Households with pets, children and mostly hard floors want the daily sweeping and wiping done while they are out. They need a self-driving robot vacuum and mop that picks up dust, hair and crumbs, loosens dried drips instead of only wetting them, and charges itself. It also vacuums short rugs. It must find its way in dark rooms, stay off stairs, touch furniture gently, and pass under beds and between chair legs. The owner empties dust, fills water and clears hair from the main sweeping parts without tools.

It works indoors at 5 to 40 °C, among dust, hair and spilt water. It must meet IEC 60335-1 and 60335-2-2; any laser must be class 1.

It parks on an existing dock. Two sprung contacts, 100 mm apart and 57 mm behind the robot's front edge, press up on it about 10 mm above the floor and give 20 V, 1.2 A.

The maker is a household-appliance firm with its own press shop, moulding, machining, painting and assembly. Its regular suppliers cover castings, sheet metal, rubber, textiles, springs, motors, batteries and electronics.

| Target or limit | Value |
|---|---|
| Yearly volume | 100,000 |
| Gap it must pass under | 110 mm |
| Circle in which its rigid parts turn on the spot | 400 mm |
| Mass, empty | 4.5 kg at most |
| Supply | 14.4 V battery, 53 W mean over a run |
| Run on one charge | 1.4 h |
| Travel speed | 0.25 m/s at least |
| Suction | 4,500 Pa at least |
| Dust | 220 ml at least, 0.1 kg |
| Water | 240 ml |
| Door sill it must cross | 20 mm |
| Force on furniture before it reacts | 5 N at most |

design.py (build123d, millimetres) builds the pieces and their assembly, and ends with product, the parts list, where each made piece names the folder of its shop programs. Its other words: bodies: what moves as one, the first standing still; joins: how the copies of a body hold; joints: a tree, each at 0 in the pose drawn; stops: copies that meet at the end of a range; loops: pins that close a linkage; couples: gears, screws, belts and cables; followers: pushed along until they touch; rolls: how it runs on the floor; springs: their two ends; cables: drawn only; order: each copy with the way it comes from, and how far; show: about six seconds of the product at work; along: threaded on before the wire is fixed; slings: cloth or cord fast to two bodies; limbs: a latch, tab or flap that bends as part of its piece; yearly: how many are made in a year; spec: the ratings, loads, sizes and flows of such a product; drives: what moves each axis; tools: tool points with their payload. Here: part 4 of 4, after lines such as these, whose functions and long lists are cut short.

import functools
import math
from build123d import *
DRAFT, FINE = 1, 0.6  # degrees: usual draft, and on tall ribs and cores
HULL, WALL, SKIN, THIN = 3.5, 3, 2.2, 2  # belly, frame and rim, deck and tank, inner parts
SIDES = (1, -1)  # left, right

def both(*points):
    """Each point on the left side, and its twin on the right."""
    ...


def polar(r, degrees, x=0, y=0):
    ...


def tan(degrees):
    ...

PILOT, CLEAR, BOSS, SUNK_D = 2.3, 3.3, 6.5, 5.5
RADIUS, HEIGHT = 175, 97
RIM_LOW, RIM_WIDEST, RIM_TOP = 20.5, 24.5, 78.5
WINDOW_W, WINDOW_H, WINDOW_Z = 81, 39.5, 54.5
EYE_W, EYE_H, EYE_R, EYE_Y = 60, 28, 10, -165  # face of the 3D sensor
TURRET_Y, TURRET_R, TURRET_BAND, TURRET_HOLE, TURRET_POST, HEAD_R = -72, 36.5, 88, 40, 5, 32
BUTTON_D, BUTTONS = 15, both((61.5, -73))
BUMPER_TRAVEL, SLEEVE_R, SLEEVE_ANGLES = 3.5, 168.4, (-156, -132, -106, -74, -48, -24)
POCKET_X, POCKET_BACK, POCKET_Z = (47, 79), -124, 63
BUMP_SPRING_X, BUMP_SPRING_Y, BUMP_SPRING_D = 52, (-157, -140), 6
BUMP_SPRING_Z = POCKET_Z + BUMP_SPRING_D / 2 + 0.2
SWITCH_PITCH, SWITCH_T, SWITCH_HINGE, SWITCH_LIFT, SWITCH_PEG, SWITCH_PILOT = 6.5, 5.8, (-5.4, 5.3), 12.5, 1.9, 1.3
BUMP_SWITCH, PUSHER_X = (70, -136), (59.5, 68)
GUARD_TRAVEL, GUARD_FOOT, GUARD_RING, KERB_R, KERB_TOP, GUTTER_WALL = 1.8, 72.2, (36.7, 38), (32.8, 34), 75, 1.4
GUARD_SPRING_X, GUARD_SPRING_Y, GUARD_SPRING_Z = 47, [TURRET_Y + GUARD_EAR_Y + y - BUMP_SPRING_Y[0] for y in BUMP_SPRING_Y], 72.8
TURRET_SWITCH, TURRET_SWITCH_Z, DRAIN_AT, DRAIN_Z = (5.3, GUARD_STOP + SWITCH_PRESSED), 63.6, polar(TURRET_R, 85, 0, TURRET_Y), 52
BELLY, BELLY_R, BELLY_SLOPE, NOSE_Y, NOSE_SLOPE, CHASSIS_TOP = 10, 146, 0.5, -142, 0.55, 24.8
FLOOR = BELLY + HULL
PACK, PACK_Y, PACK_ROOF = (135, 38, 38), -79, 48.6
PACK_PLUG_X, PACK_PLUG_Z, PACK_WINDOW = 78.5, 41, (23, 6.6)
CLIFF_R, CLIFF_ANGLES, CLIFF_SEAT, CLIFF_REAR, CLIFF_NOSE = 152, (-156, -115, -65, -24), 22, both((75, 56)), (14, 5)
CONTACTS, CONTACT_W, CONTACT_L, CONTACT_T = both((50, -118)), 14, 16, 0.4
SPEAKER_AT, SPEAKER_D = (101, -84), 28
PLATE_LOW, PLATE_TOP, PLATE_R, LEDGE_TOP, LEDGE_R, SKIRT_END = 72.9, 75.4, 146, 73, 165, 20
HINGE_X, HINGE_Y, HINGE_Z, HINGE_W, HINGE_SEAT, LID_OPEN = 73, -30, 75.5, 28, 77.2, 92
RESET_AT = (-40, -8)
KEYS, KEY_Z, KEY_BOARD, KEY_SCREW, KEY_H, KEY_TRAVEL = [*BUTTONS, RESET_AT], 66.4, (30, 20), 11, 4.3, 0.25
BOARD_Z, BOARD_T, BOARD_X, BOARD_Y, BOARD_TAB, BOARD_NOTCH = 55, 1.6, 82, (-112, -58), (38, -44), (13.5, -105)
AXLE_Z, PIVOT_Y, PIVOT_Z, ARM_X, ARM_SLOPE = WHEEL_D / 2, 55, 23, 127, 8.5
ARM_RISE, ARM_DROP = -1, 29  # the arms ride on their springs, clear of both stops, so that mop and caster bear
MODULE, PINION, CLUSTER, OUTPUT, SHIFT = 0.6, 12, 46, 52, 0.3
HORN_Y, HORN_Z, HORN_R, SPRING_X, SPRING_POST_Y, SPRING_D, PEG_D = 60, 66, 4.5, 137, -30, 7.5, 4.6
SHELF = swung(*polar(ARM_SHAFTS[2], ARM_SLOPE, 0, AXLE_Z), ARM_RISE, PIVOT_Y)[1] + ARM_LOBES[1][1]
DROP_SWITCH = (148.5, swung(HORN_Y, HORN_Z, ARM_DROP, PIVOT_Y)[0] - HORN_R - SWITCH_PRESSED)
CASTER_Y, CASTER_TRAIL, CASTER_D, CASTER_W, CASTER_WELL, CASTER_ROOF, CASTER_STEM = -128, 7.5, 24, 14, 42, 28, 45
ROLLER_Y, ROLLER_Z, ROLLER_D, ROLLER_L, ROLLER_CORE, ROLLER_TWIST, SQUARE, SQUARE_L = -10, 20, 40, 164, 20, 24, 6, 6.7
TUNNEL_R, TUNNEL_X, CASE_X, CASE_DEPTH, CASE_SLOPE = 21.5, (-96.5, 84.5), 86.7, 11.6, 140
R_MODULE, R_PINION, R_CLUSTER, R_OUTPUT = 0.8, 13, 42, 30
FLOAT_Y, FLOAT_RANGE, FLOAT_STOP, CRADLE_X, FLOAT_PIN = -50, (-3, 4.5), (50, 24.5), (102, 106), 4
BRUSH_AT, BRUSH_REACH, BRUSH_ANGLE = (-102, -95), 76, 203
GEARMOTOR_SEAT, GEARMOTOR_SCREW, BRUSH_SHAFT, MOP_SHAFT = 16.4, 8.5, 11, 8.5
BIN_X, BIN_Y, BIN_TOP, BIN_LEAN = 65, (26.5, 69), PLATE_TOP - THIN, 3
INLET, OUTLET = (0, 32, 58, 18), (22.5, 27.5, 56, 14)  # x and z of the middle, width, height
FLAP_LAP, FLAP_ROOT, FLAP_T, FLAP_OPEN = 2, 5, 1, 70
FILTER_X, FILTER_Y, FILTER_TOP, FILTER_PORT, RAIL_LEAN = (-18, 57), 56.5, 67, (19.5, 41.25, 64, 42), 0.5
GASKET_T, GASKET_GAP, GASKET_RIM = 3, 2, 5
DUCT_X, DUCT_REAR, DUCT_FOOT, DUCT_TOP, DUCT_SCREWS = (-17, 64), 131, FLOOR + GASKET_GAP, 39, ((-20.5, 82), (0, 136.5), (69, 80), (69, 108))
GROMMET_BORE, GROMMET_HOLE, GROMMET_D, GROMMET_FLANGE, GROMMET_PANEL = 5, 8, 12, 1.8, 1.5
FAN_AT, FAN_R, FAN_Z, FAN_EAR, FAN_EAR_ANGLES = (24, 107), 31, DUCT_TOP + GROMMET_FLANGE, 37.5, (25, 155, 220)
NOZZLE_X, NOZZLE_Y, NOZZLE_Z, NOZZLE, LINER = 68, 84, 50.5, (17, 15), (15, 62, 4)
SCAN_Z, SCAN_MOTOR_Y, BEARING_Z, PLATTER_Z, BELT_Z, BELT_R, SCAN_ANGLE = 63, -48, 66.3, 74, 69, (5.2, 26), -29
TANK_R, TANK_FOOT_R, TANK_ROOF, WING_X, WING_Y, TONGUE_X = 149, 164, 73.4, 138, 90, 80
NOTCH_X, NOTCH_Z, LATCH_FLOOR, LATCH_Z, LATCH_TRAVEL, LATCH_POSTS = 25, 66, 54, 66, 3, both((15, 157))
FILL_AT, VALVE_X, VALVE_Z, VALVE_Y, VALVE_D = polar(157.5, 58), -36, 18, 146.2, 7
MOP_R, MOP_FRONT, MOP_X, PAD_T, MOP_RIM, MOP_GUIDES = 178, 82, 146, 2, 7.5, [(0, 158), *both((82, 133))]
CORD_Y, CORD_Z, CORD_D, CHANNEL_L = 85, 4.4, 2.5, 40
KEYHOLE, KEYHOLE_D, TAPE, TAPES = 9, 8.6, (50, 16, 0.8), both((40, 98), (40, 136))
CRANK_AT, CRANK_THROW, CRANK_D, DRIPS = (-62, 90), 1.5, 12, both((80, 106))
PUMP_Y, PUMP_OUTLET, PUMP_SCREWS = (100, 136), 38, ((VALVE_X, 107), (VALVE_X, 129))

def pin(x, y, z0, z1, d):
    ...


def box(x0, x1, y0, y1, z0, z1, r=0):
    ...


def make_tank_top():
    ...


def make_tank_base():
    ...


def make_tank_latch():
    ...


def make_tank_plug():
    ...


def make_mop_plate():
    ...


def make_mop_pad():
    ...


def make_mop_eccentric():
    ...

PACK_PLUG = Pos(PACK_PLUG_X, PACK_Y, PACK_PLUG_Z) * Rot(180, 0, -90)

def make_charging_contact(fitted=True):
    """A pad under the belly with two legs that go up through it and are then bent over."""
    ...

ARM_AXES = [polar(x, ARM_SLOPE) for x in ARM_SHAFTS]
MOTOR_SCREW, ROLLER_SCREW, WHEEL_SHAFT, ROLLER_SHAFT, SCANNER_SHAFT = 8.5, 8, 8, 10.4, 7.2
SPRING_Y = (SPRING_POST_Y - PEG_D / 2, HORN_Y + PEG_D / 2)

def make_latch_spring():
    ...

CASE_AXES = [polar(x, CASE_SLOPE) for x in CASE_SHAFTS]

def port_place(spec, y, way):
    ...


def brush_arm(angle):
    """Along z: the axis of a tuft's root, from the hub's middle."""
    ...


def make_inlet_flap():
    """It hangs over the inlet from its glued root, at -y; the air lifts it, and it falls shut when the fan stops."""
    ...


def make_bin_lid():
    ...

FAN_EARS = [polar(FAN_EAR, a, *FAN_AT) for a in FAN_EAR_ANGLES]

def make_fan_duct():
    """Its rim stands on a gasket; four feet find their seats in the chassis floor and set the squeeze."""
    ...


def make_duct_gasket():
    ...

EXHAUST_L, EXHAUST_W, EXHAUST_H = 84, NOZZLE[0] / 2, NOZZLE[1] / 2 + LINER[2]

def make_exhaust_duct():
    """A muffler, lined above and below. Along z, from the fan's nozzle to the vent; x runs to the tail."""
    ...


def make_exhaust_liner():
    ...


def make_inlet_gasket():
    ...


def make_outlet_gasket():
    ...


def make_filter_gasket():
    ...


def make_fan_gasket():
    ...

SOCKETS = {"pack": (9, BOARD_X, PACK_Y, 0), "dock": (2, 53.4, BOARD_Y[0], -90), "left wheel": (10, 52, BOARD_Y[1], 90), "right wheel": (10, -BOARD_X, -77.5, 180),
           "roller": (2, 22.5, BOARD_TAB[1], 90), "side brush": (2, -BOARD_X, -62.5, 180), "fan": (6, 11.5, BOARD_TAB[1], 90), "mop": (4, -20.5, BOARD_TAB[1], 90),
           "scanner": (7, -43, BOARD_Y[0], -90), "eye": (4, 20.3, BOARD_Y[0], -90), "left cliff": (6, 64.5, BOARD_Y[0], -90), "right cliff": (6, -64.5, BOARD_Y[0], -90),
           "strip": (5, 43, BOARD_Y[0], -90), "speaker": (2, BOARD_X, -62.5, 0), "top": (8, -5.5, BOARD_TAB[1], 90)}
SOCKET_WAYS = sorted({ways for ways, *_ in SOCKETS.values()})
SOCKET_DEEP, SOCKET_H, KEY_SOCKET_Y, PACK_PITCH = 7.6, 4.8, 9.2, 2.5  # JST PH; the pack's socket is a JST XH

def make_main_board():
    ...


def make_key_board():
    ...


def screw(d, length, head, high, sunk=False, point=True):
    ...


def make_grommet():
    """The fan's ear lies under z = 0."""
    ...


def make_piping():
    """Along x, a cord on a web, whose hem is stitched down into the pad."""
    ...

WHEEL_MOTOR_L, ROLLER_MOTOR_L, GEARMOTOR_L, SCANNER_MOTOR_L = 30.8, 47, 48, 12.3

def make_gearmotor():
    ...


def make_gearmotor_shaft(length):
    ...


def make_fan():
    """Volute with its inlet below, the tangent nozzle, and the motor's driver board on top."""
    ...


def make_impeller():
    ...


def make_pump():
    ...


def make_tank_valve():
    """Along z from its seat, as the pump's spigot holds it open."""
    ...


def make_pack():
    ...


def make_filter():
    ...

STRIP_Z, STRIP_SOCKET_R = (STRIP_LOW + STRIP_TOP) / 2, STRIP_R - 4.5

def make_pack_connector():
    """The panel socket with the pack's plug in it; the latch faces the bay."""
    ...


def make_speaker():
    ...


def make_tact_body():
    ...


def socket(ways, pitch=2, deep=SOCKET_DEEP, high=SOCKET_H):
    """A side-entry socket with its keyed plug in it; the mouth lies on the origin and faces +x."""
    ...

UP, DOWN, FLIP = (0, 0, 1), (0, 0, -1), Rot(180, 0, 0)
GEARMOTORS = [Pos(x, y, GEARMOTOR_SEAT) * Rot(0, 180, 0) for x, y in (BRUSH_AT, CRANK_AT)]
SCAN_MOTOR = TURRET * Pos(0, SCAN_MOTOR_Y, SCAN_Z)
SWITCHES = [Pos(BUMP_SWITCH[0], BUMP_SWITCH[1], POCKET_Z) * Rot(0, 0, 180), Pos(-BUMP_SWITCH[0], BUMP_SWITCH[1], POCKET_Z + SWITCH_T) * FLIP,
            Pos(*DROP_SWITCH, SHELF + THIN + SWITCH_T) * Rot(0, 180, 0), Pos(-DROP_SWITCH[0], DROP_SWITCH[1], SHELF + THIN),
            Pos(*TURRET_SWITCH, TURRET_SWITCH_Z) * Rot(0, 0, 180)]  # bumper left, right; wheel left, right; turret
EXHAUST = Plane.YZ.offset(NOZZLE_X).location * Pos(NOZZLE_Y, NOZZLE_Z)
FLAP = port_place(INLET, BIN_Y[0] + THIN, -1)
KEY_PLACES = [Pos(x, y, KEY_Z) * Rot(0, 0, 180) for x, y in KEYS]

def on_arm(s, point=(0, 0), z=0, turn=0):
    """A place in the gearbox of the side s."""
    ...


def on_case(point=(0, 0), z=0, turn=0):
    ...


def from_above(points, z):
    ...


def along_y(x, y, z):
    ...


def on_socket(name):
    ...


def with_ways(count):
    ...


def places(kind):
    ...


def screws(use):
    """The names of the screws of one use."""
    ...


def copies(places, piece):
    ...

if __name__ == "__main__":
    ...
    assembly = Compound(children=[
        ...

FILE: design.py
        Location() * make_bin_lid(),  # Bin lid-1
        FLAP * make_inlet_flap(),  # Inlet flap-1
        Location() * make_filter(),  # Filter-1
        port_place(FILTER_PORT, BIN_Y[1] - THIN - GASKET_GAP, 1) * FLIP * make_filter_gasket(),  # Filter gasket-1
        port_place(INLET, BIN_Y[0] - GASKET_GAP, -1) * make_inlet_gasket(),  # Inlet gasket-1
        port_place(OUTLET, BIN_Y[1] + GASKET_GAP, 1) * make_outlet_gasket(),  # Outlet gasket-1
        Location() * make_fan_duct(),  # Fan duct-1
        Pos(0, 0, DUCT_FOOT - GASKET_T) * make_duct_gasket(),  # Duct gasket-1
        *copies(from_above(FAN_EARS, FAN_Z + GROMMET_PANEL), make_grommet()),  # Grommet
        Pos(*FAN_AT, DUCT_TOP) * make_fan_gasket(),  # Fan gasket-1
        Pos(*FAN_AT, FAN_Z) * make_fan(),  # Fan-1
        Pos(*FAN_AT, FAN_Z) * make_impeller(),  # Impeller-1
        EXHAUST * make_exhaust_duct(),  # Exhaust duct-1
        *copies([EXHAUST * Rot(0, 0, a) * Pos(0, EXHAUST_H + 0.1, THIN) * Rot(90 - FINE, 0, 0) * Pos(0, THIN) for a in (0, 180)], make_exhaust_liner()),  # Exhaust liner
        Location() * make_tank_top(),  # Tank top-1
        Location() * make_tank_base(),  # Tank base-1
        Location() * make_tank_latch(),  # Tank latch-1
        *copies(from_above(LATCH_POSTS, LATCH_FLOOR), make_latch_spring()),  # Latch spring
        Pos(*FILL_AT, TANK_ROOF) * make_tank_plug(),  # Tank plug-1
        along_y(VALVE_X, VALVE_Y, VALVE_Z) * make_tank_valve(),  # Tank valve-1
        Location() * make_mop_plate(),  # Mop plate-1
        Location() * make_mop_pad(),  # Mop pad-1
        *copies(from_above(both((MOP_X - CHANNEL_L / 2 - 0.9, CORD_Y)), 0), make_piping()),  # Piping
        *copies(from_above(TAPES, PAD_T), box(-TAPE[0] / 2, TAPE[0] / 2, -TAPE[1] / 2, TAPE[1] / 2, 0, TAPE[2])),  # Hook tape
        GEARMOTORS[1] * make_gearmotor(),  # Mop motor-1
        GEARMOTORS[1] * make_gearmotor_shaft(MOP_SHAFT),  # Mop motor shaft-1
        Pos(*CRANK_AT, BELLY - 5) * make_mop_eccentric(),  # Mop eccentric-1
        Pos(VALVE_X, 0) * make_pump(),  # Pump-1
        Pos(0, PACK_Y, PACK_ROOF - PACK[2]) * make_pack(),  # Battery pack-1
        PACK_PLUG * make_pack_connector(),  # Pack connector-1
        *copies(from_above(CONTACTS, BELLY - CONTACT_T), make_charging_contact()),  # Charging contact
        Pos(*SPEAKER_AT, FLOOR) * make_speaker(),  # Speaker-1
        Pos(0, 0, BOARD_Z) * make_main_board(),  # Main board-1
        *copies(with_ways(2), socket(2)),  # Socket 2 way
        *copies(with_ways(4), socket(4)),  # Socket 4 way
        *copies(with_ways(5), socket(5)),  # Socket 5 way
        *copies(with_ways(6), socket(6)),  # Socket 6 way
        *copies(with_ways(7), socket(7)),  # Socket 7 way
        *copies(with_ways(8), socket(8)),  # Socket 8 way
        *copies(with_ways(9), socket(9, PACK_PITCH, 11.5, 6.1)),  # Socket 9 way
        *copies(with_ways(10), socket(10)),  # Socket 10 way
        *copies(KEY_PLACES, make_key_board()),  # Key board
        *copies([place * Pos(0, KEY_SOCKET_Y, BOARD_T) * Rot(0, 0, 90) for place in KEY_PLACES], socket(2, 1.25, 4, 4.25)),  # Key socket
        *copies(from_above(KEYS, KEY_Z + BOARD_T), make_tact_body()),  # Key switch
        *copies(from_above(KEYS, KEY_Z + BOARD_T + KEY_H - 1.6), pin(0, 0, 0, 1.6, 3.5)),  # Key plunger
        *copies(places("Screw"), screw(2.9, 9.5, 5.5, 2.4)),  # Screw
        *copies(places("Long screw"), screw(2.9, 16, 5.5, 2.4)),  # Long screw
        *copies(places("Small screw"), screw(2.2, 6.5, 4.2, 1.8)),  # Small screw
        *copies(places("Sunk screw"), screw(2.9, 9.5, SUNK_D, 0, True)),  # Sunk screw
        *copies(places("Small sunk screw"), screw(2.2, 8, 4.3, 0, True)),  # Small sunk screw
        *copies(places("Flange screw"), screw(2.2, 6.5, 8, 1.8)),  # Flange screw
        *copies(places("Motor screw"), screw(2.5, 5, 5, 2.1, point=False)),  # Motor screw
        *copies(places("Fine screw"), screw(2, 4, 4, 1.6, point=False)),  # Fine screw
        *copies(places("Gearmotor screw"), screw(3, 6, 5.6, 2.4, point=False)),  # Gearmotor screw
        *copies(places("Switch screw"), screw(1.6, 10, 3.2, 1.3)),  # Switch screw
        *copies(places("Pump screw"), screw(3, 10, 6.8, 0, True, False)),  # Pump screw
    ])


# ---------------------------------------------------------------- cables and tubes

PLUG_Z, KEY_PLUG_Z = BOARD_Z + BOARD_T + 2.8, KEY_Z + BOARD_T + 2.1
WIRE, BRANCH, LOOM, SHEATH, CORES = 1.2, 2.4, 3, "black rubber", ("#c0281e rubber", "black rubber", "#e0b020 rubber", "white rubber")


def lead(d, finish, *points, on="frame", end=None, bend=4):
    """A cable along straight runs, its corners bent to so many diameters; its last point may lie on another body."""
    points = [Vector(p) for p in points]
    ways = [(b - a).normalized() for a, b in zip(points, points[1:])]
    through = [(points[0], ways[0])]
    for corner, u, v in zip(points[1:], ways, ways[1:]):
        back = bend * d * tan(u.get_angle(v) / 2)
        through += [(corner - u * back, u), (corner + v * back, v)]
    return {"d": d, "finish": finish, "through": [*[[on, list(p), list(way)] for p, way in through], [end or on, list(points[-1]), list(ways[-1])]]}


def wires(*points, count=2, spread=None, **bodies):
    """Wires side by side; over their last run two may spread to their terminals."""
    points, beside = [Vector(p) for p in points], [Vector(1, 0, 0)]
    for a, b in zip(points, points[1:]):
        level = Vector(0, 0, 1).cross(b - a)
        beside.append(level.normalized() if level.length > 1 else beside[-1])
    shifts = [(u + v) * (WIRE / 2 / max(1 + u.dot(v), 1)) for u, v in zip(beside[1:2] + beside[1:], beside[1:] + beside[-1:])]
    if spread:
        shifts[-2:] = [Vector(spread)] * 2
    return [lead(WIRE, CORES[k], *[p + shift * (count - 1 - 2 * k) for p, shift in zip(points, shifts)], **bodies) for k in range(count)]

def plug(name, out, beside=0):
    """The mouth of a plug on the main board, and a point so far out from it."""
    return [(on_socket(name) * Pos(1.5 + run, beside, PLUG_Z - BOARD_Z - BOARD_T)).position for run in (0, out)]


def onto(x, y, z, high):
    """Down from the height high onto a terminal."""
    return (x, y, high), (x, y, z)


SPLICE = (-24, -26, 62)  # the top shell's one loom parts here


def side_leads(side, s):
    far, near = ((s * x, y, CLIFF_SEAT + 7, 44) for x, y in (polar(CLIFF_R, a) for a in (CLIFF_ANGLES[3], CLIFF_ANGLES[2])))
    (rear_x, rear_y), (drop_x, drop_y), encoder = CLIFF_REAR[0], DROP_SWITCH, on_arm(s, polar(11, 135, *ARM_AXES[3]), -WHEEL_MOTOR_L - 2.1).position
    wheel, cliff, drop_z = f"{side} wheel", f"{side} cliff", SHELF + THIN + SWITCH_T / 2
    if s > 0:  # over the roller motor
        to_motor, to_switch = [*plug(wheel, 3, -1), (53, -44, 63), (55, -24, 61), (56, -8, 56), (76, -3, 51)], [*plug(wheel, 5, -8), (84, -51.5, 62.5)]
        to_rear, to_far = [*plug(wheel, 4, 7), (45, -42, 62.7), (45, -12, 62.5)], [*plug(cliff, 6, 3), (92, -119, 52), (124, -80, 50)]
    else:  # past the side brush motor
        to_motor, to_switch = [*plug(wheel, 12, -1), (-95.5, -52, 52), (-94, -20, 50)], plug(wheel, 6, -8)
        to_rear, to_far = [*plug(wheel, 5.5, 7), (-89, -72, 52), (-88, -20, 52)], [*plug(cliff, 6, -3), (-85.5, -119, 47), (-85.5, -75, 47), (-124, -69, 50)]
    return [lead(LOOM, SHEATH, *to_motor, (encoder.X, 8, encoder.Z), encoder, end=f"{side} arm", bend=3.3),
            *wires(*to_switch, (s * 104, -51, 62.5), (s * drop_x, -38, drop_z), (s * drop_x, 10, drop_z), (s * drop_x, drop_y - 5, drop_z), spread=(-5.08, 0, 0)),
            *wires(*to_rear, (s * 86, 12, 62.7), (s * 86, 46, 62.7), *onto(s * rear_x, rear_y, CLIFF_SEAT + 7, 45), count=3),
            *wires(*to_far, *onto(*far), count=3), *wires(*plug(cliff, 6, -3 * s), *onto(*near), count=3)]


def top_leads(s):
    """From the splice, between turret and key board, to a key and a bumper switch."""
    fork, (bump_x, bump_y), (key_x, key_y) = (s * 38, -86, 66.6), (s * (BUMP_SWITCH[0] - 2.54), BUMP_SWITCH[1] + 5), (s * BUTTONS[0][0], BUTTONS[0][1] - KEY_SOCKET_Y - 1.5)
    across_bay = [(-12, -30.5, 62.6), (38, -30.5, 62.6)] if s > 0 else [(-38, -34, 64)]
    return [lead(BRANCH, SHEATH, SPLICE, *across_bay, (s * 38, -48, 66.6), fork, bend=3.3),
            *wires(fork, (s * 39, -92, 66.6), (key_x, -92, KEY_PLUG_Z), (key_x, key_y, KEY_PLUG_Z)),
            *wires(fork, (s * 38, -113, 66.6), (bump_x, -113, POCKET_Z + 2.9), (bump_x, bump_y + 4, POCKET_Z + 2.9), (bump_x, bump_y, POCKET_Z + 2.9), spread=(2.54, 0, 0))]


def pack_wires(k, finish):
    """One core from the pack to its plug, in a loop that lets the pack out of the bay, and on from the panel socket to the board."""
    y, end, low, high = PACK_Y + 2 * k, PACK[0] / 2, BELLY + 1.5, BOARD_Z - 5
    return [lead(WIRE, finish, (end, y, PACK_PLUG_Z - 2), (end + 3.7, y, PACK_PLUG_Z - 2), (end + 3.7, y, low), (PACK_PLUG_X, y, low), (PACK_PLUG_X, y, PACK_PLUG_Z - 16), bend=3),
            lead(WIRE, finish, (PACK_PLUG_X, y, PACK_PLUG_Z + WALL), (PACK_PLUG_X, y, high), (BOARD_X + 7, y, high), *plug("pack", 5.5, PACK_PITCH * k)[::-1], bend=3)]


LEG_X, LEG_Y, LEG_Z = CONTACTS[0][0], CONTACTS[0][1] - CONTACT_L / 2 + 1, FLOOR + CONTACT_T
TERMINAL_Z, ROLLER_END = GEARMOTOR_SEAT + GEARMOTOR_L + 1.6, on_case(CASE_AXES[2], -ROLLER_MOTOR_L - 1.8).position
TURRET_LEADS = Vector(TURRET_SWITCH[0] + 2.54, TURRET_SWITCH[1] + 5, TURRET_SWITCH_Z + SWITCH_T / 2)
CABLES = [
    *side_leads("left", 1), *side_leads("right", -1),
    # The top shell's loom is 165 long, and is plugged in with the shell held 90 over the chassis
    lead(LOOM, SHEATH, *plug("top", 12), (-5.5, 14, 56), (-55, 14, 55), (-55, -26, 55), SPLICE), *top_leads(1), *top_leads(-1),
    *wires(SPLICE, (-32, -31, 66), (RESET_AT[0], -30, KEY_PLUG_Z), (RESET_AT[0], RESET_AT[1] - KEY_SOCKET_Y - 1.5, KEY_PLUG_Z)),
    *wires(SPLICE, (-18, -4, 63), TURRET_LEADS + (0, 11, 0), TURRET_LEADS + (0, 3, 0), TURRET_LEADS, spread=(2.54, 0, 0)),
    *[wire for k, core in enumerate((0, 0, 0, 0, 3, 1, 1, 1, 1)) for wire in pack_wires(k - 4, CORES[core])],
    lead(WIRE, CORES[0], *plug("dock", 12, 1), (LEG_X, LEG_Y, 36), (LEG_X, LEG_Y, LEG_Z)),
    lead(WIRE, CORES[1], *plug("dock", 5, -1), (52.4, -118.5, 43), (-LEG_X, -118.5, 43), *onto(-LEG_X, LEG_Y, LEG_Z, 28)),
    lead(LOOM, SHEATH, plug("eye", 0)[0], (SOCKETS["eye"][1], EYE_Y + 17.5, PLUG_Z)),
    # The range strip's lead has a loop that hangs 60 out under the bumper, to be plugged in there
    lead(BRANCH, SHEATH, *plug("strip", 8, 1), (44, -121.5, 44.5), (22, -121.5, 44.5), (22, -141, 35), (-25, -141, 35), (-25, -157, 31), (0, -157, STRIP_Z), (0, -STRIP_SOCKET_R, STRIP_Z), end="bumper", bend=3.1),
    *wires(*plug("scanner", 11, -5), (-26, -123, 52), (-16, -138, 47), (0, -134, 49), (0, TURRET_Y + SCAN_MOTOR_Y - 1.3, 49), spread=(-8.1, 0, 0)),
    *wires(*plug("scanner", 7.5, 1), (-20, -121, PLUG_Z), (-20, -96, PLUG_Z), *onto(0, TURRET_Y - 4, SCAN_Z + 2, PLUG_Z), count=4),
    *wires(*onto(0, TURRET_Y + 3, PLATTER_Z + THIN, PLATTER_Z), on="scanner"),
    *wires(*plug("side brush", 18), (BRUSH_AT[0], -80, TERMINAL_Z), (BRUSH_AT[0], BRUSH_AT[1] + 1.3, TERMINAL_Z), spread=(8.3, 0, 0)),
    *wires(*plug("speaker", 19), *onto(SPEAKER_AT[0] + 4, SPEAKER_AT[1], FLOOR + 5, 35)),
    *wires(*plug("roller", 10), ROLLER_END + (0, 0, 8), ROLLER_END + (0, 0, 1.3), spread=(0, *polar(9.2, CASE_SLOPE - 90)), end="roller unit"),
    lead(LOOM, SHEATH, *plug("fan", 32), (87, 16, 58), (87, 60, 67), (85, 84, 67), (62, FAN_AT[1], FAN_Z + 27.8), (FAN_AT[0] + 19, FAN_AT[1], FAN_Z + 27.8)),
    *wires(*plug("mop", 6, 2), (-34, -34, 51), (-76, -28, 51), (-81, 4, TERMINAL_Z), (-85, 20, TERMINAL_Z), (-85, 68, TERMINAL_Z), (CRANK_AT[0], 80, TERMINAL_Z), (CRANK_AT[0], CRANK_AT[1] - 1.3, TERMINAL_Z), spread=(-8.3, 0, 0)),
    *wires(*plug("mop", 9, -2), (-34, -31, 51), (-73, -25, 51), (-78, 6, 67), (-85, 20, 69), (-85, 64, 69), (-86, 86, 60), (-78, 118, 58), (VALVE_X - 9.5, PUMP_Y[1] - 12, 56)),
    lead(4, "clear", *onto(VALVE_X - 5, DRIPS[1][1], PUMP_OUTLET, 54.5)[::-1], *onto(*DRIPS[1], FLOOR + 7, 54.5)),
    lead(4, "clear", *onto(VALVE_X + 5, DRIPS[0][1], PUMP_OUTLET, 63)[::-1], (0, 129, 63), (48, 129, 63), *onto(*DRIPS[0], FLOOR + 7, 63))]

# ---------------------------------------------------------------- product

WHITE, BLACK, GLOSS_BLACK, BLUE, TEAL = "#ecebe8 plastic", "#1d1d1f plastic", "#08080a plastic", "#1f6096 plastic", "#0d7f8c plastic"
X, Y, BACK_X, BACK_Y = (1, 0, 0), (0, 1, 0), (-1, 0, 0), (0, -1, 0)


def made(material, finish, *names, **more):
    return {name: {"folder": name.lower().replace(" ", "_"), "material": material, "finish": finish, **more} for name in names}


def unit(title, material, finish, grams, **more):
    return {"bought": title, "material": material, "finish": finish, "grams": grams, **more}


def tapped(d, pitch, *holes):
    return [{"male": False, "d": d, "pitch": pitch, "from": a, "to": b} for a, b in holes]


def motor(name, title, grams, shaft_grams, apart, d, pitch, **shaft):
    return {name: unit(title, "steel", "zinc steel", grams, threads=tapped(d, pitch, *[((s * apart, 0, 0), (s * apart, 0, -4)) for s in SIDES])),
            f"{name} shaft": unit(title, "steel", "steel", shaft_grams, **shaft)}


def former(title, d, length, grams):
    return unit(f"{title} thread-forming screw {d} x {length}", "steel", "zinc steel", grams, threads=[{"male": True, "d": d, "pitch": -round(0.45 * d, 1), "from": (0, 0, 0), "to": (0, 0, -length)}])


def n(name, *numbers):
    return [f"{name}-{k}" for k in numbers or (1,)]


def put(what, way=None, travel=60, **more):
    return {"put": [what] if isinstance(what, str) else what, **({"from": way, "travel": travel} if way else {}), **more}


def group(name, *steps):
    return {"group": name, "steps": list(steps)}


def hinge(name, on, moves, at, axis, **more):
    return {"name": name, "type": "hinge", "on": on, "moves": moves, "at": list(at), "axis": list(axis), **more}


def slide(name, on, moves, at, axis, travel, **more):
    return {"name": name, "type": "slide", "on": on, "moves": moves, "at": list(at), "axis": list(axis), "range": travel, **more}


def mesh(follows, drive, ratio, *between):
    return {"follows": follows, "drive": drive, "ratio": ratio, "between": between}


def wheel_module(side, s, k):
    """Bodies, joints, joins, gearing and order of assembly of one wheel module."""
    arm, cover, housing = (f"{side.title()} {name}-1" for name in ("arm", "arm cover", "wheel housing"))
    c = lambda name: f"{name}-{k}"
    pins, out, inward = n("Gear pin", 2 * k - 1, 2 * k), (s, 0, 0), (-s, 0, 0)
    at = lambda j: on_arm(s, ARM_AXES[j]).position
    return dict(
        bodies={f"{side} arm": [arm, cover, c("Pivot pin"), *pins, c("Wheel motor"), c("Inner bush"), c("Outer bush"), *screws(f"{side} cover"), *screws(f"{side} motor"), c("Push washer")],
                f"{side} wheel": [c("Wheel"), c("Tyre"), c("Axle"), c("Output gear")], f"{side} second cluster": [c("Second cluster")],
                f"{side} first cluster": [c("First cluster")], f"{side} rotor": [c("Wheel motor shaft"), c("Wheel pinion")]},
        joints=[hinge(f"{side} arm", "frame", f"{side} arm", (s * ARM_X, PIVOT_Y, PIVOT_Z), X, range=[ARM_RISE, ARM_DROP], lifted=True),
                *[hinge(f"{side} {name}", f"{side} arm", f"{side} {name}", at(j), X) for j, name in enumerate(("wheel", "second cluster", "first cluster", "rotor"))]],
        stops=[{"joint": f"{side} arm", "at": ARM_RISE, "between": [arm, housing]}, {"joint": f"{side} arm", "at": ARM_DROP, "between": [cover, housing]}],
        joins=[*[[p, arm, "press"] for p in (*pins, c("Pivot pin"), c("Inner bush"))], [c("Outer bush"), cover, "press"], [c("Push washer"), cover, "clamp"], [c("Wheel pinion"), c("Wheel motor shaft"), "press"],
               [c("Output gear"), c("Axle"), "press"], [c("Wheel"), c("Axle"), "press"], [c("Tyre"), c("Wheel"), "overmould"]],
        couples=[mesh(f"{side} second cluster", f"{side} wheel", -OUTPUT / PINION, c("Second cluster"), c("Output gear")),
                 mesh(f"{side} first cluster", f"{side} second cluster", -CLUSTER / PINION, c("First cluster"), c("Second cluster")),
                 mesh(f"{side} rotor", f"{side} first cluster", -CLUSTER / PINION, c("Wheel pinion"), c("First cluster"))],
        springs=[{"copy": c("Wheel spring"), "from": ["frame", [s * SPRING_X, SPRING_Y[0], HORN_Z]], "to": [f"{side} arm", [s * SPRING_X, SPRING_Y[1], HORN_Z]]}],
        drives=[{"joint": f"{side} wheel", "by": [c("Wheel motor"), c("Wheel motor shaft")], "rated": 0.2, "peak": 0.55, "speed": 500}],
        order=[group(f"{side} wheel", put(c("Wheel")), put(c("Tyre"), in_place="poured"), put(c("Axle"), inward)),  # the tyre is shot round the wheel in its mould
               group(f"{side} cover", put(cover), put([c("Outer bush"), c("Push washer")], inward)),
               group(f"{side} arm", put(arm), put([*pins, c("Inner bush")], out), put(c("Pivot pin"), out, 80), put([c("Wheel motor"), c("Wheel motor shaft")], inward),
                     put(screws(f"{side} motor"), out), put(c("Wheel pinion"), out), put(f"@{side} wheel", inward), put(c("First cluster"), out), put(c("Second cluster"), out),
                     put(c("Output gear"), out), put(f"@{side} cover", out), put(screws(f"{side} cover"), out)),
               put(f"@{side} arm", UP, 90), put(housing, UP), put([f"Switch-{k + 2}", f"Switch lever-{k + 2}"], UP), put(c("Wheel spring"), UP)])


LEFT, RIGHT = wheel_module("left", 1, 1), wheel_module("right", -1, 2)
MODULES = {key: LEFT[key] | RIGHT[key] if key == "bodies" else LEFT[key] + RIGHT[key] for key in LEFT}
LEVERS = ("left bump switch", "right bump switch", "left drop switch", "right drop switch", "turret switch")
KEY_NAMES = ("power", "home", "reset")
SOCKET_COPIES = [name for ways in SOCKET_WAYS for name in n(f"Socket {ways} way", *range(1, len(with_ways(ways)) + 1))]
SWITCH, TACT = "hinge-lever microswitch 12.8 x 6.5 x 5.8, 30 V 1 A, trips 6.4 from its holes", "tact switch PTS645, 4.3 high, gull wings, 1.6 N"
BLOWER, EYE_UNIT = "brushless suction motor with impeller, volute and driver, 14.4 V 50 W, 5000 Pa, 20000 rpm", "3D time-of-flight sensor module with dock receiver, 5 V 1 W"
ROLLER_UNIT = ["Brush housing-1", "Gear case-1", "Gear case cover-1", "Roller motor-1", "Cluster pin-1", "Roller outer ring-1", "Roller cap-1", "Roller bush-1", "Brush cover-1", "Brush lip-1",
               *screws("case"), *screws("case cover"), *screws("roller motor")]
GROMMETS, LINERS, PIPINGS, HOOK_TAPES = n("Grommet", 1, 2, 3), n("Exhaust liner", 1, 2), n("Piping", 1, 2), n("Hook tape", 1, 2, 3, 4)
COUPLER = "rotary coupler 16 mm, inductive power and optical data, 5 V"

product = {
    "name": "Robot vacuum and mop",
    "yearly": 100000,
    "pieces": {
        **made("ABS V0", BLACK, "Chassis", "Bottom cover"),  # they enclose the lithium pack
        **made("ABS", BLACK, "Fan duct", "Exhaust duct", "Inlet frame", "Wheel"), **made("PBT-GF30", BLACK, "Left wheel housing", "Right wheel housing", "Brush housing", "Scanner base", "Scanner rotor"),
        **made("ABS", WHITE, "Bumper", "Lower strip", "Left panel", "Right panel", "Deck"), **made("PC", WHITE, "Lid hinge"),
        **made("ABS", "#7d7a76 plastic", "Top shell"), **made("ABS", "#aaa6a0 paint", "Lid"), **made("ABS", "#77787a plastic", "Brush cover"),
        **made("PC-ABS", WHITE, "Turret guard"), **made("PC-ABS", "#b9b6b1 paint", "Turret cap"), **made("ABS", "#b85c42 plastic", "Scanner head"),
        **made("PC", GLOSS_BLACK, "Dark strip", "Front window"), **made("PC", "#a9a9a9 plastic", "Button"), **made("PC", "clear", "Bin", "Bin lid"),
        **made("PC", BLUE, "Tank top", "Tank base"), **made("ABS", TEAL, "Mop plate"), **made("ABS", "#17a5bd plastic", "Tank latch"),
        **made("silicone", "#17a5bd rubber", "Tank plug"), **made("silicone", "black rubber", "Inlet boot"), **made("fabric", "#27456f fabric", "Mop pad"),
        **made("PA6-GF30", BLACK, "Left arm", "Right arm", "Left arm cover", "Right arm cover", "Gear case", "Gear case cover", "Roller core", "Caster fork"),
        **made("acetal (POM)", "white plastic", "Wheel pinion", "Second cluster", "Roller pinion", "Roller gear", "Scanner pulley", "Mop eccentric"),
        **made("PA6", "#d9d2bd plastic", "First cluster", "Output gear", "Roller cluster"),
        **made("acetal (POM)", BLACK, "Caster wheel", "Roller cap"), **made("PA6", BLACK, "Side brush hub"),
        **made("TPE", "#26272a rubber", "Tyre"), **made("rubber", "#0d7f8c rubber", "Roller sleeve"), **made("rubber", "#77787a rubber", "Brush lip", "Inlet flap"),
        **made("foam", "dark grey foam", "Inlet gasket", "Outlet gasket", "Filter gasket", "Fan gasket", "Duct gasket", "Exhaust liner"),
        **made("cold-heading steel C10C", "zinc steel", "Axle"), **made("brass C260", "nickel", "Charging contact", set=True),
        **made("spring steel", "steel", "Wheel spring", "Bumper spring"), **made("stainless steel 304", "stainless steel", "Latch spring"),
        **made("FR4", "green", "Main board", "Key board"),
        **motor("Wheel motor", "brushed DC motor 370, 12 V, 6000 rpm, 25 mN m stall, knurled shaft, with magnetic encoder", 62, 0.27, MOTOR_SCREW, 2.5, 0.45),
        **motor("Roller motor", "brushed roller motor RS-395, 14.4 V 18 W, 9000 rpm, knurled shaft", 105, 0.48, ROLLER_SCREW, 2.5, 0.45),
        **motor("Scanner motor", "flat brushed scanner motor RF-300, 5 V 0.5 W, 2400 rpm, knurled shaft", 22, 0.27, MOTOR_SCREW, 2, 0.4),
        **motor("Brush motor", "gear motor 25GA-370, 12 V 2.5 W, 180 rpm, 0.06 N m, necked shaft", 88, 1.2, GEARMOTOR_SCREW, 3, 0.5),
        **motor("Mop motor", "gear motor 25GA-370, 12 V 2.5 W, 430 rpm, 0.03 N m", 88, 1, GEARMOTOR_SCREW, 3, 0.5, threads=tapped(2, 0.4, ((0, 0, MOP_SHAFT), (0, 0, MOP_SHAFT - 4)))),
        "Fan": unit(BLOWER, "PC-ABS", BLACK, 185), "Impeller": unit(BLOWER, "PA6-GF30", "grey plastic", 15),
        "Pump": unit("peristaltic water pump 12 V 1 W, 4 ml/min, two outlets", "PP", "white plastic", 60, threads=tapped(3, 0.5, *[((0, y, FLOOR), (0, y, FLOOR + 7.5)) for _, y in PUMP_SCREWS])),
        "Tank valve": unit("self-closing cross-slit valve for a 7 mm hole and a 4 mm spigot", "silicone", "#17a5bd rubber", 0.3),
        "Pack connector": unit("latching wire-to-wire connector with plug, 9 way, 2 mm pitch, 3 A, snap-in panel mount", "pa6", "white plastic", 2.5),
        "Battery pack": unit("lithium-ion battery pack 4S2P 18650, 14.4 V 6400 mAh, with protection board, fuse and thermistor", "PVC", "#2f9e4f plastic", 420),
        "Filter": unit("washable pleated air filter EPA11 in a wedge frame, 75 x 52 x 12", "filter paper", "white", 18),
        "Depth sensor": unit(EYE_UNIT, "PC", "#17181b plastic", 42), "Depth lens": unit(EYE_UNIT, "glass", "#9a9aa2 plastic", 0.2),
        "Range strip": unit("flexible circuit with 8 time-of-flight range sensors and a 4 way socket, 3.3 V", "polyimide", "#a5641e plastic", 8),
        "Cliff sensor": unit("infrared reflective cliff sensor module, snap-in, three-wire: LED, phototransistor and ground, 3.3 V", "PC", GLOSS_BLACK, 3),
        "Ranging module": unit("laser ranging module, class 1, 5 V, 8 m, with angle encoder", "PC", GLOSS_BLACK, 30),
        "Fixed coil": unit(COUPLER, "ferrite", "copper", 5), "Turning coil": unit(COUPLER, "ferrite", "copper", 3),
        "Inner ring": {"bought": "BEARING 6804"}, "Outer ring": {"bought": "BEARING 6804"},
        "Roller inner ring": {"bought": "BEARING 6801"}, "Roller outer ring": {"bought": "BEARING 6801"}, "Roller journal": unit("ground pin 4 x 16, knurled at one end", "stainless steel 420", "stainless steel", 1.5),
        "Roller bush": unit("sintered bush 4 x 8 x 4", "sintered bronze", "bronze", 1),
        "Grommet": unit("rubber grommet for an 8 mm hole, 8 x 5, 1.5 mm panel", "rubber", "black rubber", 0.5, flexible=True),
        "Push washer": unit("push-on retaining washer for a 4 mm stud", "spring steel", "zinc steel", 0.15, flexible=True),
        "Caster stem": unit("necked pin 3 x 22, knurled at one end", "stainless steel 420", "stainless steel", 1.2), "Grip ring": unit("O-ring 1.5 x 1, NBR 70", "rubber NBR", "black rubber", 0.01),
        "Piping": unit("sew-on piping with a 2.5 mm cord, 37 long", "fabric", "#27456f fabric", 0.15), "Hook tape": unit("self-adhesive low-profile hook tape 50 x 16", "pa6", "black plastic", 0.4),
        "Belt": unit("round drive belt 60 x 2, endless, 195 long", "rubber", "black rubber", 0.7, flexible=True),
        "Speaker": unit("voice speaker 28 mm, 8 ohm 0.5 W", "steel", "black plastic", 6),
        "Switch": unit(SWITCH, "pbt", "black plastic", 0.5), "Switch lever": unit(SWITCH, "stainless steel 301", "stainless steel", 0.1),
        "Key switch": unit(TACT, "pa6", "black plastic", 0.25), "Key plunger": unit(TACT, "pom", "grey plastic", 0.03),
        **{f"Socket {ways} way": unit(f"JST PH side-entry connector with plug, {ways} way, 2 A", "pa6", "white plastic", 0.2 * ways) for ways in SOCKET_WAYS if ways != SOCKETS["pack"][0]},
        "Socket 9 way": unit("JST XH side-entry connector with plug, 9 way, 3 A", "pa6", "white plastic", 2.4),
        "Key socket": unit("JST GH side-entry connector with plug, 2 way", "pa6", "white plastic", 0.2),
        "Bristle strip": unit("nylon bristle strip 164 x 8", "nylon bristle", "#3a3a3c plastic", 2), "Bristle tuft": unit("nylon bristle tuft 63 long", "nylon bristle", "#3a3c40 plastic", 0.3),
        "Inner bush": unit("sintered bush 5 x 9 x 5", "sintered bronze", "bronze", 1.5), "Outer bush": unit("sintered bush 4 x 8 x 4", "sintered bronze", "bronze", 1),
        "Magnet": {"bought": "MAGNET 6x2"}, "Gear pin": {"bought": "ISO2338 2x18"}, "Cluster pin": {"bought": "ISO2338 3x14"},
        "Pivot pin": unit("centre-knurled pin 4 x 65", "steel", "zinc steel", 6.4), "Caster pin": unit("headed, end-knurled pin 3 x 20", "stainless steel 304", "stainless steel", 1.2),
        "Screw": {"bought": "TAPPING 2.9x9.5"}, "Long screw": {"bought": "TAPPING 2.9x16"}, "Small screw": {"bought": "TAPPING 2.2x6.5"},
        "Sunk screw": former("countersunk", 2.9, 9.5, 0.5), "Small sunk screw": former("countersunk", 2.2, 8, 0.25), "Flange screw": former("stainless flange-head", 2.2, 6.5, 0.6),
        "Switch screw": former("pan-head", 1.6, 10, 0.17),
        # The machine screws come with a thread-locking patch
        "Motor screw": {"bought": "ISO7045 M2.5x5"}, "Gearmotor screw": {"bought": "ISO7045 M3x6"}, "Fine screw": {"bought": "ISO7045 M2x4"}, "Pump screw": {"bought": "ISO10642 M3x10"}},
    "bodies": {
        "frame": ["Chassis-1"], **MODULES["bodies"],
        "caster": ["Caster fork-1", "Caster pin-1", "Caster stem-1", "Grip ring-1"], "caster wheel": ["Caster wheel-1"],
        "roller unit": ROLLER_UNIT, "guard": ["Turret guard-1", "Turret cap-1"],
        "roller": ["Roller core-1", "Roller sleeve-1", *n("Bristle strip", 1, 2), "Roller gear-1", "Roller inner ring-1", "Roller journal-1"], "roller cluster": ["Roller cluster-1"], "roller rotor": ["Roller motor shaft-1", "Roller pinion-1"],
        "side brush": ["Brush motor shaft-1", "Side brush hub-1", *n("Bristle tuft", 1, 2, 3), "Grip ring-2"],
        "scanner": ["Scanner rotor-1", "Scanner head-1", "Ranging module-1", "Outer ring-1", "Turning coil-1"], "scanner rotor": ["Scanner motor shaft-1", "Scanner pulley-1"],
        "impeller": ["Impeller-1"], "mop crank": ["Mop motor shaft-1", "Mop eccentric-1", *screws("eccentric")], "mop": ["Mop plate-1", "Mop pad-1", *PIPINGS, *HOOK_TAPES],
        "tank": ["Tank base-1", "Tank top-1", "Tank plug-1", "Tank valve-1", *n("Latch spring", 1, 2), *screws("mop"), *screws("latch")], "tank latch": ["Tank latch-1"],
        "bumper": ["Bumper-1", "Dark strip-1", "Lower strip-1", "Front window-1", "Range strip-1", *screws("strip")],
        "lid": ["Lid-1", *n("Lid hinge", 1, 2), "Magnet-1"], "bin": ["Bin-1", "Bin lid-1", "Filter-1", "Filter gasket-1", "Inlet flap-1"],
        **{name: [f"Switch lever-{k + 1}"] for k, name in enumerate(LEVERS)},
        "power": ["Key plunger-1", "Button-1"], "home": ["Key plunger-2", "Button-2"], "reset": ["Key plunger-3"]},
    "joins": [
        *MODULES["joins"], *[[part, "Caster fork-1", "press"] for part in ("Caster pin-1", "Caster stem-1")], ["Cluster pin-1", "Gear case-1", "press"], ["Roller pinion-1", "Roller motor shaft-1", "press"],
        ["Roller sleeve-1", "Roller core-1", "glue"], ["Brush cover-1", "Brush housing-1", "snap"], ["Brush lip-1", "Brush cover-1", "glue"],
        ["Roller outer ring-1", "Gear case-1", "press"], ["Roller inner ring-1", "Roller gear-1", "press"], ["Roller journal-1", "Roller core-1", "press"], ["Roller bush-1", "Roller cap-1", "press"],
        *[["Inlet boot-1", part, "press"] for part in ("Brush housing-1", "Inlet frame-1")],  # its cuffs are stretched over the spigots
        *[[strip, "Roller sleeve-1", "glue"] for strip in n("Bristle strip", 1, 2)],
        *[[tuft, "Side brush hub-1", "glue"] for tuft in n("Bristle tuft", 1, 2, 3)],
        ["Inner ring-1", "Scanner base-1", "glue"], ["Outer ring-1", "Scanner rotor-1", "glue"], ["Fixed coil-1", "Scanner base-1", "glue"], ["Turning coil-1", "Scanner rotor-1", "glue"],
        ["Ranging module-1", "Scanner rotor-1", "glue"], ["Scanner head-1", "Scanner rotor-1", "glue"],
        ["Scanner pulley-1", "Scanner motor shaft-1", "press"], ["Turret cap-1", "Turret guard-1", "glue"],
        ["Dark strip-1", "Lower strip-1", "glue"], ["Range strip-1", "Dark strip-1", "glue"], ["Front window-1", "Bumper-1", "glue"],
        *[[part, "Lid-1", "glue"] for part in (*n("Lid hinge", 1, 2), "Magnet-1")], ["Magnet-2", "Top shell-1", "glue"], ["Speaker-1", "Chassis-1", "glue"],
        *[[part, "Chassis-1", "snap"] for part in (*n("Cliff sensor", *range(1, 7)), "Pack connector-1")],
        *[[part, "Chassis-1", "stake"] for part in n("Charging contact", 1, 2)],  # their legs are bent over
        ["Inlet gasket-1", "Inlet frame-1", "glue"], ["Duct gasket-1", "Fan duct-1", "glue"], ["Outlet gasket-1", "Fan duct-1", "glue"], ["Fan gasket-1", "Fan duct-1", "glue"], ["Filter gasket-1", "Filter-1", "glue"],
        ["Exhaust duct-1", "Fan-1", "glue"], *[[liner, "Exhaust duct-1", "glue"] for liner in LINERS], ["Bin lid-1", "Bin-1", "snap"], ["Inlet flap-1", "Bin-1", "glue"],
        ["Tank top-1", "Tank base-1", "weld"],  # ultrasonic; the halves are drawn as they stand under the horn, 0.4 apart on the energy director
        ["Tank plug-1", "Tank top-1", "press"], ["Tank valve-1", "Tank base-1", "press"],  # each has a barb behind the wall, and the plug pulls out for filling
        *[[piping, "Mop pad-1", "sew"] for piping in PIPINGS], *[[tape, "Mop plate-1", "glue"] for tape in HOOK_TAPES],  # the pad hangs by its piping, clings to the tape and peels off for washing
        *[[part, "Main board-1", "solder"] for part in SOCKET_COPIES], *[[f"{part}-{k}", f"Key board-{k}", "solder"] for part in ("Key switch", "Key socket") for k in (1, 2, 3)]],
    "joints": [
        *MODULES["joints"],
        hinge("caster", "frame", "caster", (0, CASTER_Y, CASTER_ROOF), UP), hinge("caster wheel", "caster", "caster wheel", (0, CASTER_Y + CASTER_TRAIL, CASTER_D / 2), X),
        hinge("roller unit", "frame", "roller unit", (0, FLOAT_Y, PIVOT_Z), X, range=list(FLOAT_RANGE), holds_by="load", lifted=True),  # the floor carries it
        slide("guard", "frame", "guard", (0, TURRET_Y, GUARD_FOOT), Y, [0, GUARD_TRAVEL]),
        *[hinge(name, "roller unit", name, on_case(point).position, X) for name, point in zip(("roller", "roller cluster", "roller rotor"), CASE_AXES)],
        hinge("side brush", "frame", "side brush", (*BRUSH_AT, GEARMOTOR_SEAT), UP), hinge("fan", "frame", "impeller", (*FAN_AT, FAN_Z), UP),
        hinge("scanner", "frame", "scanner", (0, TURRET_Y, BEARING_Z), UP), hinge("scanner rotor", "frame", "scanner rotor", SCAN_MOTOR.position, UP),
        hinge("mop crank", "frame", "mop crank", (*CRANK_AT, GEARMOTOR_SEAT), UP),
        slide("tank", "frame", "tank", (0, TANK_R, RIM_WIDEST), Y, [0, 60], comes_out=True, after={"tank latch": LATCH_TRAVEL}, holds_by=["Tank latch-1", "Top shell-1"]),
        slide("tank latch", "tank", "tank latch", (0, LATCH_POSTS[0][1], LATCH_Z), DOWN, [0, LATCH_TRAVEL]),
        slide("mop", "tank", "mop", (*MOP_GUIDES[0], MOP_RIM), X, [-CRANK_THROW, CRANK_THROW]),
        slide("bumper", "frame", "bumper", (0, -RADIUS, WINDOW_Z), Y, [0, BUMPER_TRAVEL]),  # struck at one side it swivels on its pegs and trips one switch
        hinge("lid", "frame", "lid", (0, HINGE_Y, HINGE_Z), X, range=[0, LID_OPEN], holds_by="hand"),  # magnets keep it shut; open, it leans past centre on its stops
        slide("bin", "frame", "bin", (0, sum(BIN_Y) / 2, FLOOR), UP, [0, 70], comes_out=True, after={"lid": LID_OPEN}, holds_by="hand"),  # it wedges between two foam gaskets
        *[hinge(name, "frame", name, (place * Pos(*SWITCH_HINGE, SWITCH_T / 2)).position, -Plane(place).z_dir, range=[0, 10.5]) for name, place in zip(LEVERS, SWITCHES)],
        *[slide(name, "frame", name, (x, y, PLATE_LOW), DOWN, [0, KEY_TRAVEL]) for name, (x, y) in zip(KEY_NAMES, KEYS)]],
    "stops": [*MODULES["stops"], {"joint": "bumper", "at": 0, "between": ["Lower strip-1", "Chassis-1"]}, {"joint": "bumper", "at": BUMPER_TRAVEL, "between": ["Bumper-1", "Top shell-1"]},
              *[{"joint": "guard", "at": at, "between": ["Turret guard-1", "Top shell-1"]} for at in (0, GUARD_TRAVEL)],
              *[{"joint": "roller unit", "at": at, "between": ["Brush housing-1", part]} for at, part in zip(FLOAT_RANGE, ("Chassis-1", "Top shell-1"))],
              {"joint": "lid", "at": LID_OPEN, "between": ["Lid hinge-1", "Top shell-1"]}, {"joint": "tank latch", "at": LATCH_TRAVEL, "between": ["Tank latch-1", "Tank top-1"]},
              {"joint": "bin", "at": 0, "between": ["Bin-1", "Chassis-1"]}],
    "slings": [["Inlet boot-1", "frame", "roller unit"]],
    "limbs": [{"name": "flap", "of": "Inlet flap-1", "box": [[-40, -INLET[3] / 2, -1], [40, 20, 2]], "at": list((FLAP * Pos(0, -INLET[3] / 2, FLAP_T)).position), "axis": list(X), "range": [0, FLAP_OPEN]}],
    "loops": [{"between": ["mop", "mop crank"], "type": "slot", "at": [CRANK_AT[0], CRANK_AT[1] + CRANK_THROW, MOP_RIM], "axis": UP, "along": Y}],
    "couples": [*MODULES["couples"], mesh("roller cluster", "roller", -R_OUTPUT / R_PINION, "Roller cluster-1", "Roller gear-1"),
                mesh("roller rotor", "roller cluster", -R_CLUSTER / R_PINION, "Roller pinion-1", "Roller cluster-1"),
                {"follows": "scanner rotor", "drive": "scanner", "between": ["Scanner pulley-1", "Scanner rotor-1"], "belt": "Belt-1"}],
    "followers": [{"joint": name, "between": [f"Switch lever-{k + 1}", pusher], "toward": -1}
                  for k, (name, pusher) in enumerate(zip(LEVERS, ("Bumper-1", "Bumper-1", "Left arm cover-1", "Right arm cover-1", "Turret guard-1")))],
    "springs": [*MODULES["springs"],
                *[{"copy": f"Bumper spring-{k + 1}", "from": ["bumper", [s * BUMP_SPRING_X, BUMP_SPRING_Y[0], BUMP_SPRING_Z]], "to": ["frame", [s * BUMP_SPRING_X, BUMP_SPRING_Y[1], BUMP_SPRING_Z]]} for k, s in enumerate(SIDES)],
                *[{"copy": f"Bumper spring-{k + 3}", "from": ["guard", [s * GUARD_SPRING_X, GUARD_SPRING_Y[0], GUARD_SPRING_Z]], "to": ["frame", [s * GUARD_SPRING_X, GUARD_SPRING_Y[1], GUARD_SPRING_Z]]} for k, s in enumerate(SIDES)],
                *[{"copy": f"Latch spring-{k + 1}", "from": ["tank", [x, y, LATCH_FLOOR]], "to": ["tank latch", [x, y, LATCH_Z]]} for k, (x, y) in enumerate(LATCH_POSTS)]],

    "drives": [*MODULES["drives"],
               {"joint": "roller", "by": ["Roller motor-1", "Roller motor shaft-1"], "rated": 0.05, "peak": 0.1, "speed": 7000},
               {"joint": "side brush", "by": ["Brush motor-1", "Brush motor shaft-1"], "rated": 0.03, "peak": 0.05, "speed": 1080},
               {"joint": "scanner", "by": ["Scanner motor-1", "Scanner motor shaft-1"], "rated": 0.002, "peak": 0.008, "speed": 2000},
               {"joint": "fan", "by": ["Fan-1", "Impeller-1"], "rated": 0.016, "peak": 0.02, "speed": 120000},
               {"joint": "mop crank", "by": ["Mop motor-1", "Mop motor shaft-1"], "rated": 0.02, "peak": 0.04, "speed": 2580}],
    "rolls": {"along": BACK_Y, "wheels": [["left wheel", "Tyre-1"], ["right wheel", "Tyre-2"], ["caster wheel", "Caster wheel-1"]]},
    "tools": [{"on": "Bin-1", "at": [0, sum(BIN_Y) / 2, INLET[1]], "payload_kg": 0.1}, {"on": "Tank base-1", "at": [0, TANK_R + 10, NOZZLE_Z], "payload_kg": 0.24}],
    # Rails, all on the main board. Dock 20 V 1.2 A ("dock" lead): it feeds a charger chip, 16.8 V 1 A with the pack's thermistor, and the 5 V converter, so a flat robot wakes on it.
    # Pack 14.4 V ("pack" lead, four pins a pole, 12 A), 10 A fuse, then a main switch that the power key closes and the controller holds; off, it draws 0.05 mA.
    # 5 V 2 A (buck converter) and 3.3 V 0.6 A (regulator); the sensors hang on switched branches of both. All motors at their limits draw 7.6 A.
    # Wheel motors: one H-bridge each, limited to 0.7 A; their encoders, drop switches and the rear cliff sensors on inputs: "wheel" looms.
    # Roller (1.5 A), side brush and mop (0.4 A each): a current-limiting bridge each, whose shunt tells the controller of a stall, on the leads of their names.
    # Pump (with shunt) and scanner motor: a low-side MOSFET with flywheel diode each. Fan: own driver, 3.5 A at 14.4 V, with PWM and speed lines: "fan" loom.
    # Scanner coupler and 3D sensor: 5 V, serial. Range strip: 3.3 V, I2C. Cliff sensors: pulsed LED. Speaker: amplifier.
    # Keys, bumper switches and the turret's switch: inputs, "top" loom.
    # There is no stop button and no brake: the power key, a dropped wheel or a cliff makes the controller switch all drivers off, and shorted motors stop the wheels.
    "cables": CABLES,
    "order": [
        put("Chassis-1"), put([*n("Cliff sensor", *range(1, 7)), "Speaker-1"], UP), put([*n("Charging contact", 1, 2), "Pack connector-1"], DOWN),
        group("gear case", put("Gear case-1"), put("Cluster pin-1", X), put(["Roller motor-1", "Roller motor shaft-1"], BACK_X), put(screws("roller motor"), X),
              put(["Roller inner ring-1", "Roller outer ring-1"], X), put("Roller gear-1", X), put("Roller cluster-1", X), put("Roller pinion-1", X), put("Gear case cover-1", X), put(screws("case cover"), X)),
        group("roller unit", put("Brush housing-1"), put("@gear case", X), put(screws("case"), X), put("Inlet boot-1", Y), put("Inlet frame-1", Y), put("Inlet gasket-1", Y)), put("@roller unit", UP, 80),
        *MODULES["order"], put(screws("wells") + screws("drop switches") + screws("spring posts"), UP),
        put(["Brush motor-1", "Brush motor shaft-1"], UP), put(["Mop motor-1", "Mop motor shaft-1"], UP), put(screws("gearmotors"), DOWN), put("Mop eccentric-1", DOWN),
        put(screws("eccentric"), DOWN), put("Pump-1", UP), put(screws("pump"), DOWN),
        group("muffler", put("Exhaust duct-1"), put(LINERS, X, 90)), group("blower", put(["Fan-1", "Impeller-1"]), put(GROMMETS, UP, 40), put("@muffler", X)),
        group("fan", put("Fan duct-1"), put("Duct gasket-1", DOWN), put("Fan gasket-1", UP), put("@blower", UP), put(screws("fan"), UP), put("Outlet gasket-1", BACK_Y)),
        put("@fan", UP, 70), put(screws("duct"), DOWN), put(["Depth sensor-1", "Depth lens-1"], UP), put(screws("eye"), UP),
        group("main board", put("Main board-1"), put(SOCKET_COPIES, UP)), put("@main board", UP), put(screws("board"), UP),
        group("head", put("Scanner rotor-1"), put("Turning coil-1", DOWN), put("Ranging module-1", UP), put("Scanner head-1", UP)),
        group("scanner", put("Scanner base-1"), put("Fixed coil-1", UP), put(["Inner ring-1", "Outer ring-1"], UP), put(["Scanner motor-1", "Scanner motor shaft-1"], DOWN),
              put(screws("scanner motor"), UP), put("Scanner pulley-1", UP), put("@head", UP), put("Belt-1", in_place="wound")),
        put("@scanner", UP), put(screws("scanner"), UP),
        group("guard", put("Turret guard-1"), put("Turret cap-1", UP)),
        *[group(f"key {k}", put(f"Key board-{k}"), put([f"Key switch-{k}", f"Key plunger-{k}"], UP), put(f"Key socket-{k}", UP)) for k in (1, 2, 3)],
        group("lid", put("Lid-1"), put([*n("Lid hinge", 1, 2), "Magnet-1"], DOWN), put("Deck-1", BACK_Y)),
        group("filter", put("Filter-1"), put("Filter gasket-1", Y)), group("bin", put("Bin-1"), put("Inlet flap-1", path=[[0, 4, 0], [0, 0, 60]]), put("@filter", UP), put("Bin lid-1", UP)),
        group("top", put("Top shell-1"), *[put(f"@key {k}", DOWN) for k in (1, 2, 3)], put(screws("keys"), DOWN), put([*n("Button", 1, 2), "Magnet-2"], UP),
              *[put([f"Switch-{k}", f"Switch lever-{k}"], UP) for k in (1, 2)], put(screws("bump switches"), UP), put(["Left panel-1", "Right panel-1"], UP), put(screws("panels"), UP),
              put(["Switch-5", "Switch lever-5"], DOWN), put(screws("turret switch"), DOWN), put("@guard", UP), put(n("Bumper spring", 3, 4), UP),
              put("@bin", UP, 70), put("@lid", UP), put(screws("deck"), DOWN)),
        group("mop", put("Mop plate-1"), put(HOOK_TAPES, DOWN)),
        group("tank", put("Tank base-1"), put("Tank top-1", UP), put("Tank valve-1", BACK_Y, 20), put("Tank plug-1", UP), put(n("Latch spring", 1, 2), UP), put("Tank latch-1", UP),
              put(screws("latch"), UP), put(screws("mop"), DOWN), put("@mop", path=[[-KEYHOLE, 0, 0], [0, 0, -30]])), put("@tank", Y, 110),
        put("@top", UP, 90), put(screws("shell"), DOWN), put(PIPINGS, in_place="threaded"), put("Mop pad-1", DOWN), put(n("Bumper spring", 1, 2), BACK_Y),
        group("bumper", put("Bumper-1"), put("Front window-1", BACK_Y)), put("@bumper", BACK_Y, 180),
        group("strip", put("Dark strip-1"), put("Range strip-1", UP), put("Lower strip-1", DOWN)), put("@strip", DOWN), put(screws("strip"), DOWN),
        put("Battery pack-1", DOWN), put("Bottom cover-1", DOWN), put(screws("bottom"), DOWN),
        group("roller cap", put("Roller cap-1"), put("Roller bush-1", BACK_X)),
        group("roller", put("Roller core-1"), put("Roller journal-1", BACK_X), put("Roller sleeve-1", BACK_X, 190), put(n("Bristle strip", 1, 2), in_place="wound"), put("@roller cap", BACK_X)),
        put("@roller", path=[[0.3 - SQUARE_L, 0, 0], [0, 0, -50]]),
        group("brush cover", put("Brush cover-1"), put("Brush lip-1", DOWN)), put("@brush cover", DOWN),
        group("side brush", put("Side brush hub-1"), *[put(f"Bristle tuft-{k + 1}", list(Plane(brush_arm(BRUSH_ANGLE + 120 * k)).z_dir)) for k in range(3)]),
        put("@side brush", DOWN), put("Grip ring-2", in_place="opened"),  # it keeps the hub against the shaft's shoulder, and lets go when pulled by hand
        group("caster", put("Caster fork-1"), put("Caster stem-1", UP), put("Caster wheel-1", DOWN), put("Caster pin-1", X), put("Grip ring-1", in_place="opened")), put("@caster", DOWN)],
    "show": [{"move": {"scanner": 720, "fan": 1440, "flap": FLAP_OPEN}, "seconds": 1},
             {"move": {"roll": 500, "scanner": 2880, "fan": 5760, "roller": 2880, "side brush": 1440, "mop crank": 2880}, "seconds": 3, "steady": True},
             {"move": {"bumper": BUMPER_TRAVEL, "guard": GUARD_TRAVEL, "roller unit": FLOAT_RANGE[1]}, "seconds": 0.3},
             {"move": {"roll": 380, "bumper": 0, "guard": 0, "roller unit": 0, "caster": 180, "scanner": 3600}, "seconds": 1},
             {"move": {"lid": LID_OPEN, "flap": 0}, "seconds": 1}],
    # The watts are the mean over a run; at full suction it draws 80
    "spec": {"size": [None, None, HEIGHT], "grams": 3900, "volts": 14.4, "watts": 53, "run_hours": 1.4,
             "flows": [{"of": "air", "in": [0, ROLLER_Y + 16, BELLY], "out": [NOZZLE_X + EXHAUST_L - 12, NOZZLE_Y, NOZZLE_Z], "open": {"flap": FLAP_OPEN}},
                       {"of": "water", "in": [FILL_AT[0], FILL_AT[1], TANK_ROOF - 8], "out": [VALVE_X, VALVE_Y, VALVE_Z]}]},
}
